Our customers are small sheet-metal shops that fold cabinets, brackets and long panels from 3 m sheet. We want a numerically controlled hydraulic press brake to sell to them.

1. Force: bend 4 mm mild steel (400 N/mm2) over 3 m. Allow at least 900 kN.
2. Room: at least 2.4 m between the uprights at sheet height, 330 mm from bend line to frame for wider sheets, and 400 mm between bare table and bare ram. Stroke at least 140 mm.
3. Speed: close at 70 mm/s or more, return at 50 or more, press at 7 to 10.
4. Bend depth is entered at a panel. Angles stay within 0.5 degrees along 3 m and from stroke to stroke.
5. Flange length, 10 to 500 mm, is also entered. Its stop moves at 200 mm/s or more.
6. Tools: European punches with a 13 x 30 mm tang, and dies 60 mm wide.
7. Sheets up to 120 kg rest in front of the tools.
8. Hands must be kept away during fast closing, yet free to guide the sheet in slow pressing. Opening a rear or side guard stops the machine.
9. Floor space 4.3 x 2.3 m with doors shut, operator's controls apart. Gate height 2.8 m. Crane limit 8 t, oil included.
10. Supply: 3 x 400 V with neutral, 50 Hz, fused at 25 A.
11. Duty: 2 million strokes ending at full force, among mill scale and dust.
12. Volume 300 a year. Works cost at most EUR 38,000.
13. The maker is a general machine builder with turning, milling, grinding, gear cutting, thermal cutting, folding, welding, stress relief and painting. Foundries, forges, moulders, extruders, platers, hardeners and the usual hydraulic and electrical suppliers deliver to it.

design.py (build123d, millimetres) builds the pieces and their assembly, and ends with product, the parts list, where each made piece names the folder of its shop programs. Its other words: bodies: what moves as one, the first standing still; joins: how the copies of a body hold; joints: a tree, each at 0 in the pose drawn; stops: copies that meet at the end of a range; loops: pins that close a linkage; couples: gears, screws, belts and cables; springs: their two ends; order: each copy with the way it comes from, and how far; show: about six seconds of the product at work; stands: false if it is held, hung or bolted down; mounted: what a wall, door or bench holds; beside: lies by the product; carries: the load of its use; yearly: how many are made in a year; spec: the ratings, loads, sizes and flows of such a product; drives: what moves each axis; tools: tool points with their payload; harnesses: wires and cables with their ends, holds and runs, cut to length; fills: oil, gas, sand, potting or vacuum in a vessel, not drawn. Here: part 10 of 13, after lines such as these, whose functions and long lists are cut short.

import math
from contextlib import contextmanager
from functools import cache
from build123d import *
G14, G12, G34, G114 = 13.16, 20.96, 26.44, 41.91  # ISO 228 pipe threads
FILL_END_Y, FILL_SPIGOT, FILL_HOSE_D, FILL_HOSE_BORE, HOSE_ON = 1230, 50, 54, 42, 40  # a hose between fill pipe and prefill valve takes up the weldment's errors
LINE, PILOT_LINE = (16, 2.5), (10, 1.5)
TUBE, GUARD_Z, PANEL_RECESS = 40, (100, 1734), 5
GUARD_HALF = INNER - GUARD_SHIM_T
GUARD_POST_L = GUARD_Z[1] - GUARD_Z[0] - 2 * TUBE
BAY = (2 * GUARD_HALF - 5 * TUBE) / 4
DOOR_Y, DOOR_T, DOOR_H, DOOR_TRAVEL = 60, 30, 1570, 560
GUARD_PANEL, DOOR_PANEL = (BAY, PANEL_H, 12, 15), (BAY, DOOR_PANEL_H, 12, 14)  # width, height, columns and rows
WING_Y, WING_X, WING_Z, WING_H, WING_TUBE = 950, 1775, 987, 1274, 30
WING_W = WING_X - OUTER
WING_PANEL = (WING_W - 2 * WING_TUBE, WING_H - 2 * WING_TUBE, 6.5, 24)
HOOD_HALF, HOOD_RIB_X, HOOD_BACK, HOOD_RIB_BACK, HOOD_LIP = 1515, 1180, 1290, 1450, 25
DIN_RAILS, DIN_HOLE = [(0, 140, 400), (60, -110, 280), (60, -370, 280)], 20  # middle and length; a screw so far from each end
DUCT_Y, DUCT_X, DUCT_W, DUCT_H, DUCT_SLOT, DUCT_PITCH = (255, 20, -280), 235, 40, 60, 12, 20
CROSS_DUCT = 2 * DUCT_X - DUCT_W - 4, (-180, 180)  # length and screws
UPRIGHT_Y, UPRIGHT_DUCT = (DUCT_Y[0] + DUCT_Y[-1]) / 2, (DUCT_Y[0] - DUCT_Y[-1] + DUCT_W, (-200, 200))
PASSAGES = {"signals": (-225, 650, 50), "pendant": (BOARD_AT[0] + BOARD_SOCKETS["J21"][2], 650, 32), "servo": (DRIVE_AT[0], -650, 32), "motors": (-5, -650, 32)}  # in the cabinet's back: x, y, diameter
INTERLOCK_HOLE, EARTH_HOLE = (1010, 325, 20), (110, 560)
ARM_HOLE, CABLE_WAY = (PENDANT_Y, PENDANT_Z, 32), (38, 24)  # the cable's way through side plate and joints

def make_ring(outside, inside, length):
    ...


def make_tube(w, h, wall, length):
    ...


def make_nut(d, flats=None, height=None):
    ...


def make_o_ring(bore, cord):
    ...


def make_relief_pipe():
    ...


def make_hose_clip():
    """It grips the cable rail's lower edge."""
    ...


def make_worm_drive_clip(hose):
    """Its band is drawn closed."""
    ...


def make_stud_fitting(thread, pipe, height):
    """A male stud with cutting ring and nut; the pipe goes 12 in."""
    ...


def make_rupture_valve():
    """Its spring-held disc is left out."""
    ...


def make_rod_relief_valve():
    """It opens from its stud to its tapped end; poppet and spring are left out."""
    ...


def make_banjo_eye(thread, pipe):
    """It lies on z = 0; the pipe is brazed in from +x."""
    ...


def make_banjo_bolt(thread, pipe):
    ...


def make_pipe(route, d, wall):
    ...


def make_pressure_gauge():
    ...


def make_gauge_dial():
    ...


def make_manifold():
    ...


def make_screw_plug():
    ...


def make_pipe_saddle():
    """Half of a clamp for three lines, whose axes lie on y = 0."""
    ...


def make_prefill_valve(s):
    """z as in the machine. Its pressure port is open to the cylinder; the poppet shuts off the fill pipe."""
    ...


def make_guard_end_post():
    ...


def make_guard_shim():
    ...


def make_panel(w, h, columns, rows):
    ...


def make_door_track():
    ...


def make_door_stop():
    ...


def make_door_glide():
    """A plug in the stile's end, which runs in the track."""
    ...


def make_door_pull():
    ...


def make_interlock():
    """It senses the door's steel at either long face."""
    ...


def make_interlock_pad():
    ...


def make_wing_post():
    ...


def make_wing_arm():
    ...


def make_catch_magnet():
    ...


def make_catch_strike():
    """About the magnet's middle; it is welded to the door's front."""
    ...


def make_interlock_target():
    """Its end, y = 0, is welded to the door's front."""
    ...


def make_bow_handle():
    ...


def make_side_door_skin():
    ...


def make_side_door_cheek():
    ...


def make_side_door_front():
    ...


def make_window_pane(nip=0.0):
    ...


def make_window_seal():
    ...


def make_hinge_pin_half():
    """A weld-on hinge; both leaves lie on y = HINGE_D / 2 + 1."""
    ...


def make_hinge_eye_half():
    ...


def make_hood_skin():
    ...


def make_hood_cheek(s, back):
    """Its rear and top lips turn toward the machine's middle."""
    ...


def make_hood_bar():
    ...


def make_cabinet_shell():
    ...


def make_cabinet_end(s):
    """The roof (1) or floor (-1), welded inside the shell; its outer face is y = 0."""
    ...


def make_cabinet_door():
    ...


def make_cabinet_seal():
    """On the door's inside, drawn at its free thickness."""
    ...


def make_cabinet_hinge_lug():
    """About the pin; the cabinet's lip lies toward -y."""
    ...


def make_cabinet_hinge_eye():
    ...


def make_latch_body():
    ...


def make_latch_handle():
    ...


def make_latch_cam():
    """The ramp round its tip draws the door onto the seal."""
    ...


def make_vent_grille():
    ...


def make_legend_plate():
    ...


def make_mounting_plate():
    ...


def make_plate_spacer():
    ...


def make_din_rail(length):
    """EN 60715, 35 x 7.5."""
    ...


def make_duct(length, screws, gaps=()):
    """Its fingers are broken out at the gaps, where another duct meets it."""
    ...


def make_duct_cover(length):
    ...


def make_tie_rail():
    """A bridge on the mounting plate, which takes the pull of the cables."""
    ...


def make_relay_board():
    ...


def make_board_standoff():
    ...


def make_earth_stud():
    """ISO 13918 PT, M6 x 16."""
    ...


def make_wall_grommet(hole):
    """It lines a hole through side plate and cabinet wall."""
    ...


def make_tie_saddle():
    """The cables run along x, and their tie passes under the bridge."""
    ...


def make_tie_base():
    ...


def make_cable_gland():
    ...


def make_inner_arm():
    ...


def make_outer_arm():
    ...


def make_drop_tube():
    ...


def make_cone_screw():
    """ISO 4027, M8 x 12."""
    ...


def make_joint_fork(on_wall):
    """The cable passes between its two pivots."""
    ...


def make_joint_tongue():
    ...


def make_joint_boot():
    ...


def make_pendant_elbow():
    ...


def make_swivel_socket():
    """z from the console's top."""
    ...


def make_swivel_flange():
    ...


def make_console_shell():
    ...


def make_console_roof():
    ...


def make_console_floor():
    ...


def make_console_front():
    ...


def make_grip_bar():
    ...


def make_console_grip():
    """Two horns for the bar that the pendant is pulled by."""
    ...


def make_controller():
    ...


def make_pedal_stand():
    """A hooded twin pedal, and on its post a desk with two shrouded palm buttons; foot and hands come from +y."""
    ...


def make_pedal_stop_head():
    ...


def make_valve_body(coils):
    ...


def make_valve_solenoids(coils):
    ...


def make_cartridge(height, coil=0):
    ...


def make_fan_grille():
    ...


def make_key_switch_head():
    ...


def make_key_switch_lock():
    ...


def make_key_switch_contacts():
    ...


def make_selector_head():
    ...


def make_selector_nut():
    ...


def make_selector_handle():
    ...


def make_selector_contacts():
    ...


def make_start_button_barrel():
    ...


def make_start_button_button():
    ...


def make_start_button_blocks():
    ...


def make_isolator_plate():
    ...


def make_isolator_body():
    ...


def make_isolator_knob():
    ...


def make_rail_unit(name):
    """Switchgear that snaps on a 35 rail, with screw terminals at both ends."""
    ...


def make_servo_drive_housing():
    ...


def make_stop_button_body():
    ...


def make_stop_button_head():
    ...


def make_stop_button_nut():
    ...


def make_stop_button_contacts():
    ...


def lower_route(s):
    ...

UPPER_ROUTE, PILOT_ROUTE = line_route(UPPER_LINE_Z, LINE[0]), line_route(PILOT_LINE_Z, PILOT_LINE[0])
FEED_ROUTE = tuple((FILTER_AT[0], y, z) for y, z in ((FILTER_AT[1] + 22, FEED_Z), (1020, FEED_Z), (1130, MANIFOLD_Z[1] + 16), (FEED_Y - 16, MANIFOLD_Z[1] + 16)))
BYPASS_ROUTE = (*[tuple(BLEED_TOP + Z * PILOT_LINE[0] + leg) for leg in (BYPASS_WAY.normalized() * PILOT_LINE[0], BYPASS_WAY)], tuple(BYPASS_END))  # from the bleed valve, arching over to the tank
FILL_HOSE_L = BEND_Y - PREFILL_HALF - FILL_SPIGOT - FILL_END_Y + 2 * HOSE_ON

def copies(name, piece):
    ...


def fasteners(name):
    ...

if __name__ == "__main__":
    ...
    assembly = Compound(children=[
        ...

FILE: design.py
        *copies("Hose clip", make_hose_clip()),  # Hose clip
        *copies("Pressure gauge", make_pressure_gauge()),  # Pressure gauge
        *copies("Gauge dial", make_gauge_dial()),  # Gauge dial
        *copies("Manifold", make_manifold()),  # Manifold
        *fasteners("Cap screw M10x100"),  # Cap screw M10x100
        *copies("Manifold plug", make_screw_plug()),  # Manifold plug
        *copies("Main valve body", make_valve_body(2)),  # Main valve body
        *copies("Main valve solenoids", make_valve_solenoids(2)),  # Main valve solenoids
        *copies("Pilot valve body", make_valve_body(1)),  # Pilot valve body
        *copies("Pilot valve solenoids", make_valve_solenoids(1)),  # Pilot valve solenoids
        *fasteners("Valve screw"),  # Valve screw
        *copies("Relief valve", make_cartridge(60)),  # Relief valve
        *copies("Counterbalance valve", make_cartridge(55)),  # Counterbalance valve
        *copies("Force valve", make_cartridge(66, coil=38)),  # Force valve
        *copies("Check valve", make_cartridge(8)),  # Check valve
        *copies("Seat valve", make_cartridge(75, coil=38)),  # Seat valve
        *copies("Throttle valve", make_cartridge(42)),  # Throttle valve
        *copies("Left prefill valve", make_prefill_valve(-1)),  # Left prefill valve
        *copies("Right prefill valve", make_prefill_valve(1)),  # Right prefill valve
        *copies("Prefill O-ring", make_o_ring(36, 3)),  # Prefill O-ring
        *copies("Fill hose", make_ring(FILL_HOSE_D, FILL_HOSE_BORE, FILL_HOSE_L)),  # Fill hose
        *copies("Fill hose clip", make_worm_drive_clip(FILL_HOSE_D)),  # Fill hose clip
        *copies("Rupture valve", make_rupture_valve()),  # Rupture valve
        *copies("Rod relief valve", make_rod_relief_valve()),  # Rod relief valve
        *copies("Relief pipe", make_relief_pipe()),  # Relief pipe
        *fasteners("Prefill bolt"),  # Prefill bolt
        *copies("Upper pipe", make_pipe(UPPER_ROUTE, *LINE)),  # Upper pipe
        *copies("Pilot pipe", make_pipe(PILOT_ROUTE, *PILOT_LINE)),  # Pilot pipe
        *copies("Left lower pipe", make_pipe(lower_route(-1), *LINE)),  # Left lower pipe
        *copies("Right lower pipe", make_pipe(lower_route(1), *LINE)),  # Right lower pipe
        *copies("Feed pipe", make_pipe(FEED_ROUTE, *LINE)),  # Feed pipe
        *copies("Bypass pipe", make_pipe(BYPASS_ROUTE, *PILOT_LINE)),  # Bypass pipe
        *copies("Pipe saddle", make_pipe_saddle()),  # Pipe saddle
        *copies("Large stud fitting", make_stud_fitting(G12, 16, 38)),  # Large stud fitting
        *copies("Small stud fitting", make_stud_fitting(G14, 10, 38)),  # Small stud fitting
        *copies("Large banjo eye", make_banjo_eye(G12, 16)),  # Large banjo eye
        *copies("Small banjo eye", make_banjo_eye(G14, 10)),  # Small banjo eye
        *copies("Large banjo bolt", make_banjo_bolt(G12, 16)),  # Large banjo bolt
        *copies("Small banjo bolt", make_banjo_bolt(G14, 10)),  # Small banjo bolt
        *copies("Guard rail", make_tube(TUBE, TUBE, 2, 2 * GUARD_HALF)),  # Guard rail
        *copies("Guard shim", make_guard_shim()),  # Guard shim
        *copies("Guard end post", make_guard_end_post()),  # Guard end post
        *copies("Guard mullion", make_tube(TUBE, TUBE, 2, GUARD_POST_L)),  # Guard mullion
        *copies("Guard transom", make_tube(TUBE, TUBE, 2, BAY)),  # Guard transom
        *copies("Guard panel", make_panel(*GUARD_PANEL)),  # Guard panel
        *copies("Door track", make_door_track()),  # Door track
        *copies("Door stop", make_door_stop()),  # Door stop
        *copies("Door stile", make_tube(TUBE, DOOR_T, 2, DOOR_H)),  # Door stile
        *copies("Door rail", make_tube(DOOR_T, TUBE, 2, BAY)),  # Door rail
        *copies("Door panel", make_panel(*DOOR_PANEL)),  # Door panel
        *copies("Door glide", make_door_glide()),  # Door glide
        *copies("Door pull", make_door_pull()),  # Door pull
        *copies("Interlock pad", make_interlock_pad()),  # Interlock pad
        *copies("Interlock", make_interlock()),  # Interlock
        *copies("Wing rail", make_tube(WING_TUBE, WING_TUBE, 2, WING_W)),  # Wing rail
        *copies("Wing post", make_wing_post()),  # Wing post
        *copies("Hinge post", make_tube(WING_TUBE, WING_TUBE, 2, WING_H - 2 * WING_TUBE)),  # Hinge post
        *copies("Wing arm", make_wing_arm()),  # Wing arm
        *copies("Wing panel", make_panel(*WING_PANEL)),  # Wing panel
        *copies("Side door skin", make_side_door_skin()),  # Side door skin
        *copies("Side door cheek", make_side_door_cheek()),  # Side door cheek
        *copies("Side door front", make_side_door_front()),  # Side door front
        *copies("Catch strike", make_catch_strike()),  # Catch strike
        *copies("Interlock target", make_interlock_target()),  # Interlock target
        *copies("Catch magnet", make_catch_magnet()),  # Catch magnet
        *fasteners("Cap screw M4x8"),  # Cap screw M4x8
        *copies("Bow handle", make_bow_handle()),  # Bow handle
        *copies("Window pane", make_window_pane()),  # Window pane
        *copies("Window seal", make_window_seal()),  # Window seal
        *copies("Hinge pin half", make_hinge_pin_half()),  # Hinge pin half
        *copies("Hinge eye half", make_hinge_eye_half()),  # Hinge eye half
        *copies("Hood skin", make_hood_skin()),  # Hood skin
        *copies("Left hood cheek", make_hood_cheek(-1, HOOD_BACK)),  # Left hood cheek
        *copies("Right hood cheek", make_hood_cheek(1, HOOD_BACK)),  # Right hood cheek
        *copies("Left hood rib", make_hood_cheek(-1, HOOD_RIB_BACK)),  # Left hood rib
        *copies("Right hood rib", make_hood_cheek(1, HOOD_RIB_BACK)),  # Right hood rib
        *copies("Hood bar", make_hood_bar()),  # Hood bar
        *fasteners("Hood screw"),  # Hood screw
        *copies("Cabinet shell", make_cabinet_shell()),  # Cabinet shell
        *copies("Cabinet roof", make_cabinet_end(1)),  # Cabinet roof
        *copies("Cabinet floor", make_cabinet_end(-1)),  # Cabinet floor
        *copies("Cabinet door", make_cabinet_door()),  # Cabinet door
        *copies("Cabinet seal", make_cabinet_seal()),  # Cabinet seal
        *copies("Cabinet hinge lug", make_cabinet_hinge_lug()),  # Cabinet hinge lug
        *copies("Cabinet hinge eye", make_cabinet_hinge_eye()),  # Cabinet hinge eye
        *copies("Latch body", make_latch_body()),  # Latch body
        *copies("Latch handle", make_latch_handle()),  # Latch handle
        *copies("Latch cam", make_latch_cam()),  # Latch cam
        *copies("Latch washer", make_ring(9, 4.3, 0.8)),  # Latch washer
        *copies("Vent grille", make_vent_grille()),  # Vent grille
        *copies("Filter fan", make_fan_grille()),  # Filter fan
        *copies("Key switch head", make_key_switch_head()),  # Key switch head
        *copies("Key switch lock", make_key_switch_lock()),  # Key switch lock
        *copies("Key switch contacts", make_key_switch_contacts()),  # Key switch contacts
        *copies("Selector head", make_selector_head()),  # Selector head
        *copies("Selector nut", make_selector_nut()),  # Selector nut
        *copies("Selector handle", make_selector_handle()),  # Selector handle
        *copies("Selector contacts", make_selector_contacts()),  # Selector contacts
        *copies("Start barrel", make_start_button_barrel()),  # Start barrel
        *copies("Start button", make_start_button_button()),  # Start button
        *copies("Start blocks", make_start_button_blocks()),  # Start blocks
        *copies("Legend plate", make_legend_plate()),  # Legend plate
        *copies("Isolator plate", make_isolator_plate()),  # Isolator plate
        *copies("Isolator body", make_isolator_body()),  # Isolator body
        *copies("Isolator knob", make_isolator_knob()),  # Isolator knob
        *fasteners("Cap screw M4x12"),  # Cap screw M4x12
        *copies("Cable gland", make_cable_gland()),  # Cable gland
        *copies("Cable gland nut", make_nut(25, 32, 6)),  # Cable gland nut
        *copies("Mounting plate", make_mounting_plate()),  # Mounting plate
        *copies("Plate spacer", make_plate_spacer()),  # Plate spacer
        *copies("Din rail", make_din_rail(DIN_RAILS[0][2])),  # Din rail
        *copies("Short din rail", make_din_rail(DIN_RAILS[1][2])),  # Short din rail
        *copies("Cross duct", make_duct(*CROSS_DUCT)),  # Cross duct
        *copies("Upright duct", make_duct(*UPRIGHT_DUCT, tuple(y - UPRIGHT_Y for y in DUCT_Y))),  # Upright duct
        *copies("Cross duct cover", make_duct_cover(CROSS_DUCT[0])),  # Cross duct cover
        *copies("Upright duct cover", make_duct_cover(UPRIGHT_DUCT[0])),  # Upright duct cover
        *copies("Power supply", make_rail_unit("Power supply")),  # Power supply
        *copies("Safety relay", make_rail_unit("Safety relay")),  # Safety relay
        *copies("Control breaker", make_rail_unit("Control breaker")),  # Control breaker
        *copies("Depth breaker", make_rail_unit("Motor breaker")),  # Depth breaker
        *copies("Motor breaker", make_rail_unit("Motor breaker")),  # Motor breaker
        *copies("Contactor", make_rail_unit("Contactor")),  # Contactor
        *copies("Pump overload relay", make_rail_unit("Overload relay")),  # Pump overload relay
        *copies("Depth inverter", make_rail_unit("Inverter")),  # Depth inverter
        *copies("Motor terminal block", make_rail_unit("Terminal block")),  # Motor terminal block
        *copies("Earth terminal block", make_rail_unit("Terminal block")),  # Earth terminal block
        *copies("Mains terminal block", make_rail_unit("Mains terminal block")),  # Mains terminal block
        *copies("Rail end stop", make_rail_unit("Rail end stop")),  # Rail end stop
        *copies("Servo drive housing", make_servo_drive_housing()),  # Servo drive housing
        *copies("Wall joint fork", make_joint_fork(True)),  # Wall joint fork
        *copies("Wall joint tongue", make_joint_tongue()),  # Wall joint tongue
        *copies("Knee joint fork", make_joint_fork(False)),  # Knee joint fork
        *copies("Knee joint tongue", make_joint_tongue()),  # Knee joint tongue
        *copies("Joint boot", make_joint_boot()),  # Joint boot
        *copies("Inner arm", make_inner_arm()),  # Inner arm
        *copies("Outer arm", make_outer_arm()),  # Outer arm
        *copies("Pendant elbow", make_pendant_elbow()),  # Pendant elbow
        *copies("Drop tube", make_drop_tube()),  # Drop tube
        *copies("Swivel socket", make_swivel_socket()),  # Swivel socket

        *copies("Swivel flange", make_swivel_flange()),  # Swivel flange
        *copies("Arm set screw", make_cone_screw()),  # Arm set screw
        *copies("Console shell", make_console_shell()),  # Console shell
        *copies("Console roof", make_console_roof()),  # Console roof
        *copies("Console floor", make_console_floor()),  # Console floor
        *copies("Console front", make_console_front()),  # Console front
        *copies("Console grip", make_console_grip()),  # Console grip
        *copies("Grip bar", make_grip_bar()),  # Grip bar
        *fasteners("Cap screw M4x20"),  # Cap screw M4x20
        *copies("Controller", make_controller()),  # Controller
        *copies("Emergency stop body", make_stop_button_body()),  # Emergency stop body
        *copies("Emergency stop head", make_stop_button_head()),  # Emergency stop head
        *copies("Emergency stop nut", make_stop_button_nut()),  # Emergency stop nut
        *copies("Emergency stop contacts", make_stop_button_contacts()),  # Emergency stop contacts
        *copies("Pedal stand", make_pedal_stand()),  # Pedal stand
        *copies("Pedal stop head", make_pedal_stop_head()),  # Pedal stop head
        *copies("Relay board", make_relay_board()),  # Relay board
        *copies("Board standoff", make_board_standoff()),  # Board standoff
        *copies("Tie rail", make_tie_rail()),  # Tie rail
        *copies("Earth stud", make_earth_stud()),  # Earth stud
        *copies("Earth washer", make_ring(12, 6.4, 1.6)),  # Earth washer
        *copies("Large grommet", make_wall_grommet(PASSAGES["signals"][2])),  # Large grommet
        *copies("Grommet", make_wall_grommet(ARM_HOLE[2])),  # Grommet
        *copies("Small grommet", make_wall_grommet(INTERLOCK_HOLE[2])),  # Small grommet
        *copies("Tie saddle", make_tie_saddle()),  # Tie saddle
        *copies("Tie base", make_tie_base()),  # Tie base
    ])


# ---------------------------------------------------------------- What moves as one

HANDS = ("left", "right")
STOP_PARTS = ("Emergency stop body", "Emergency stop nut", "Emergency stop contacts")
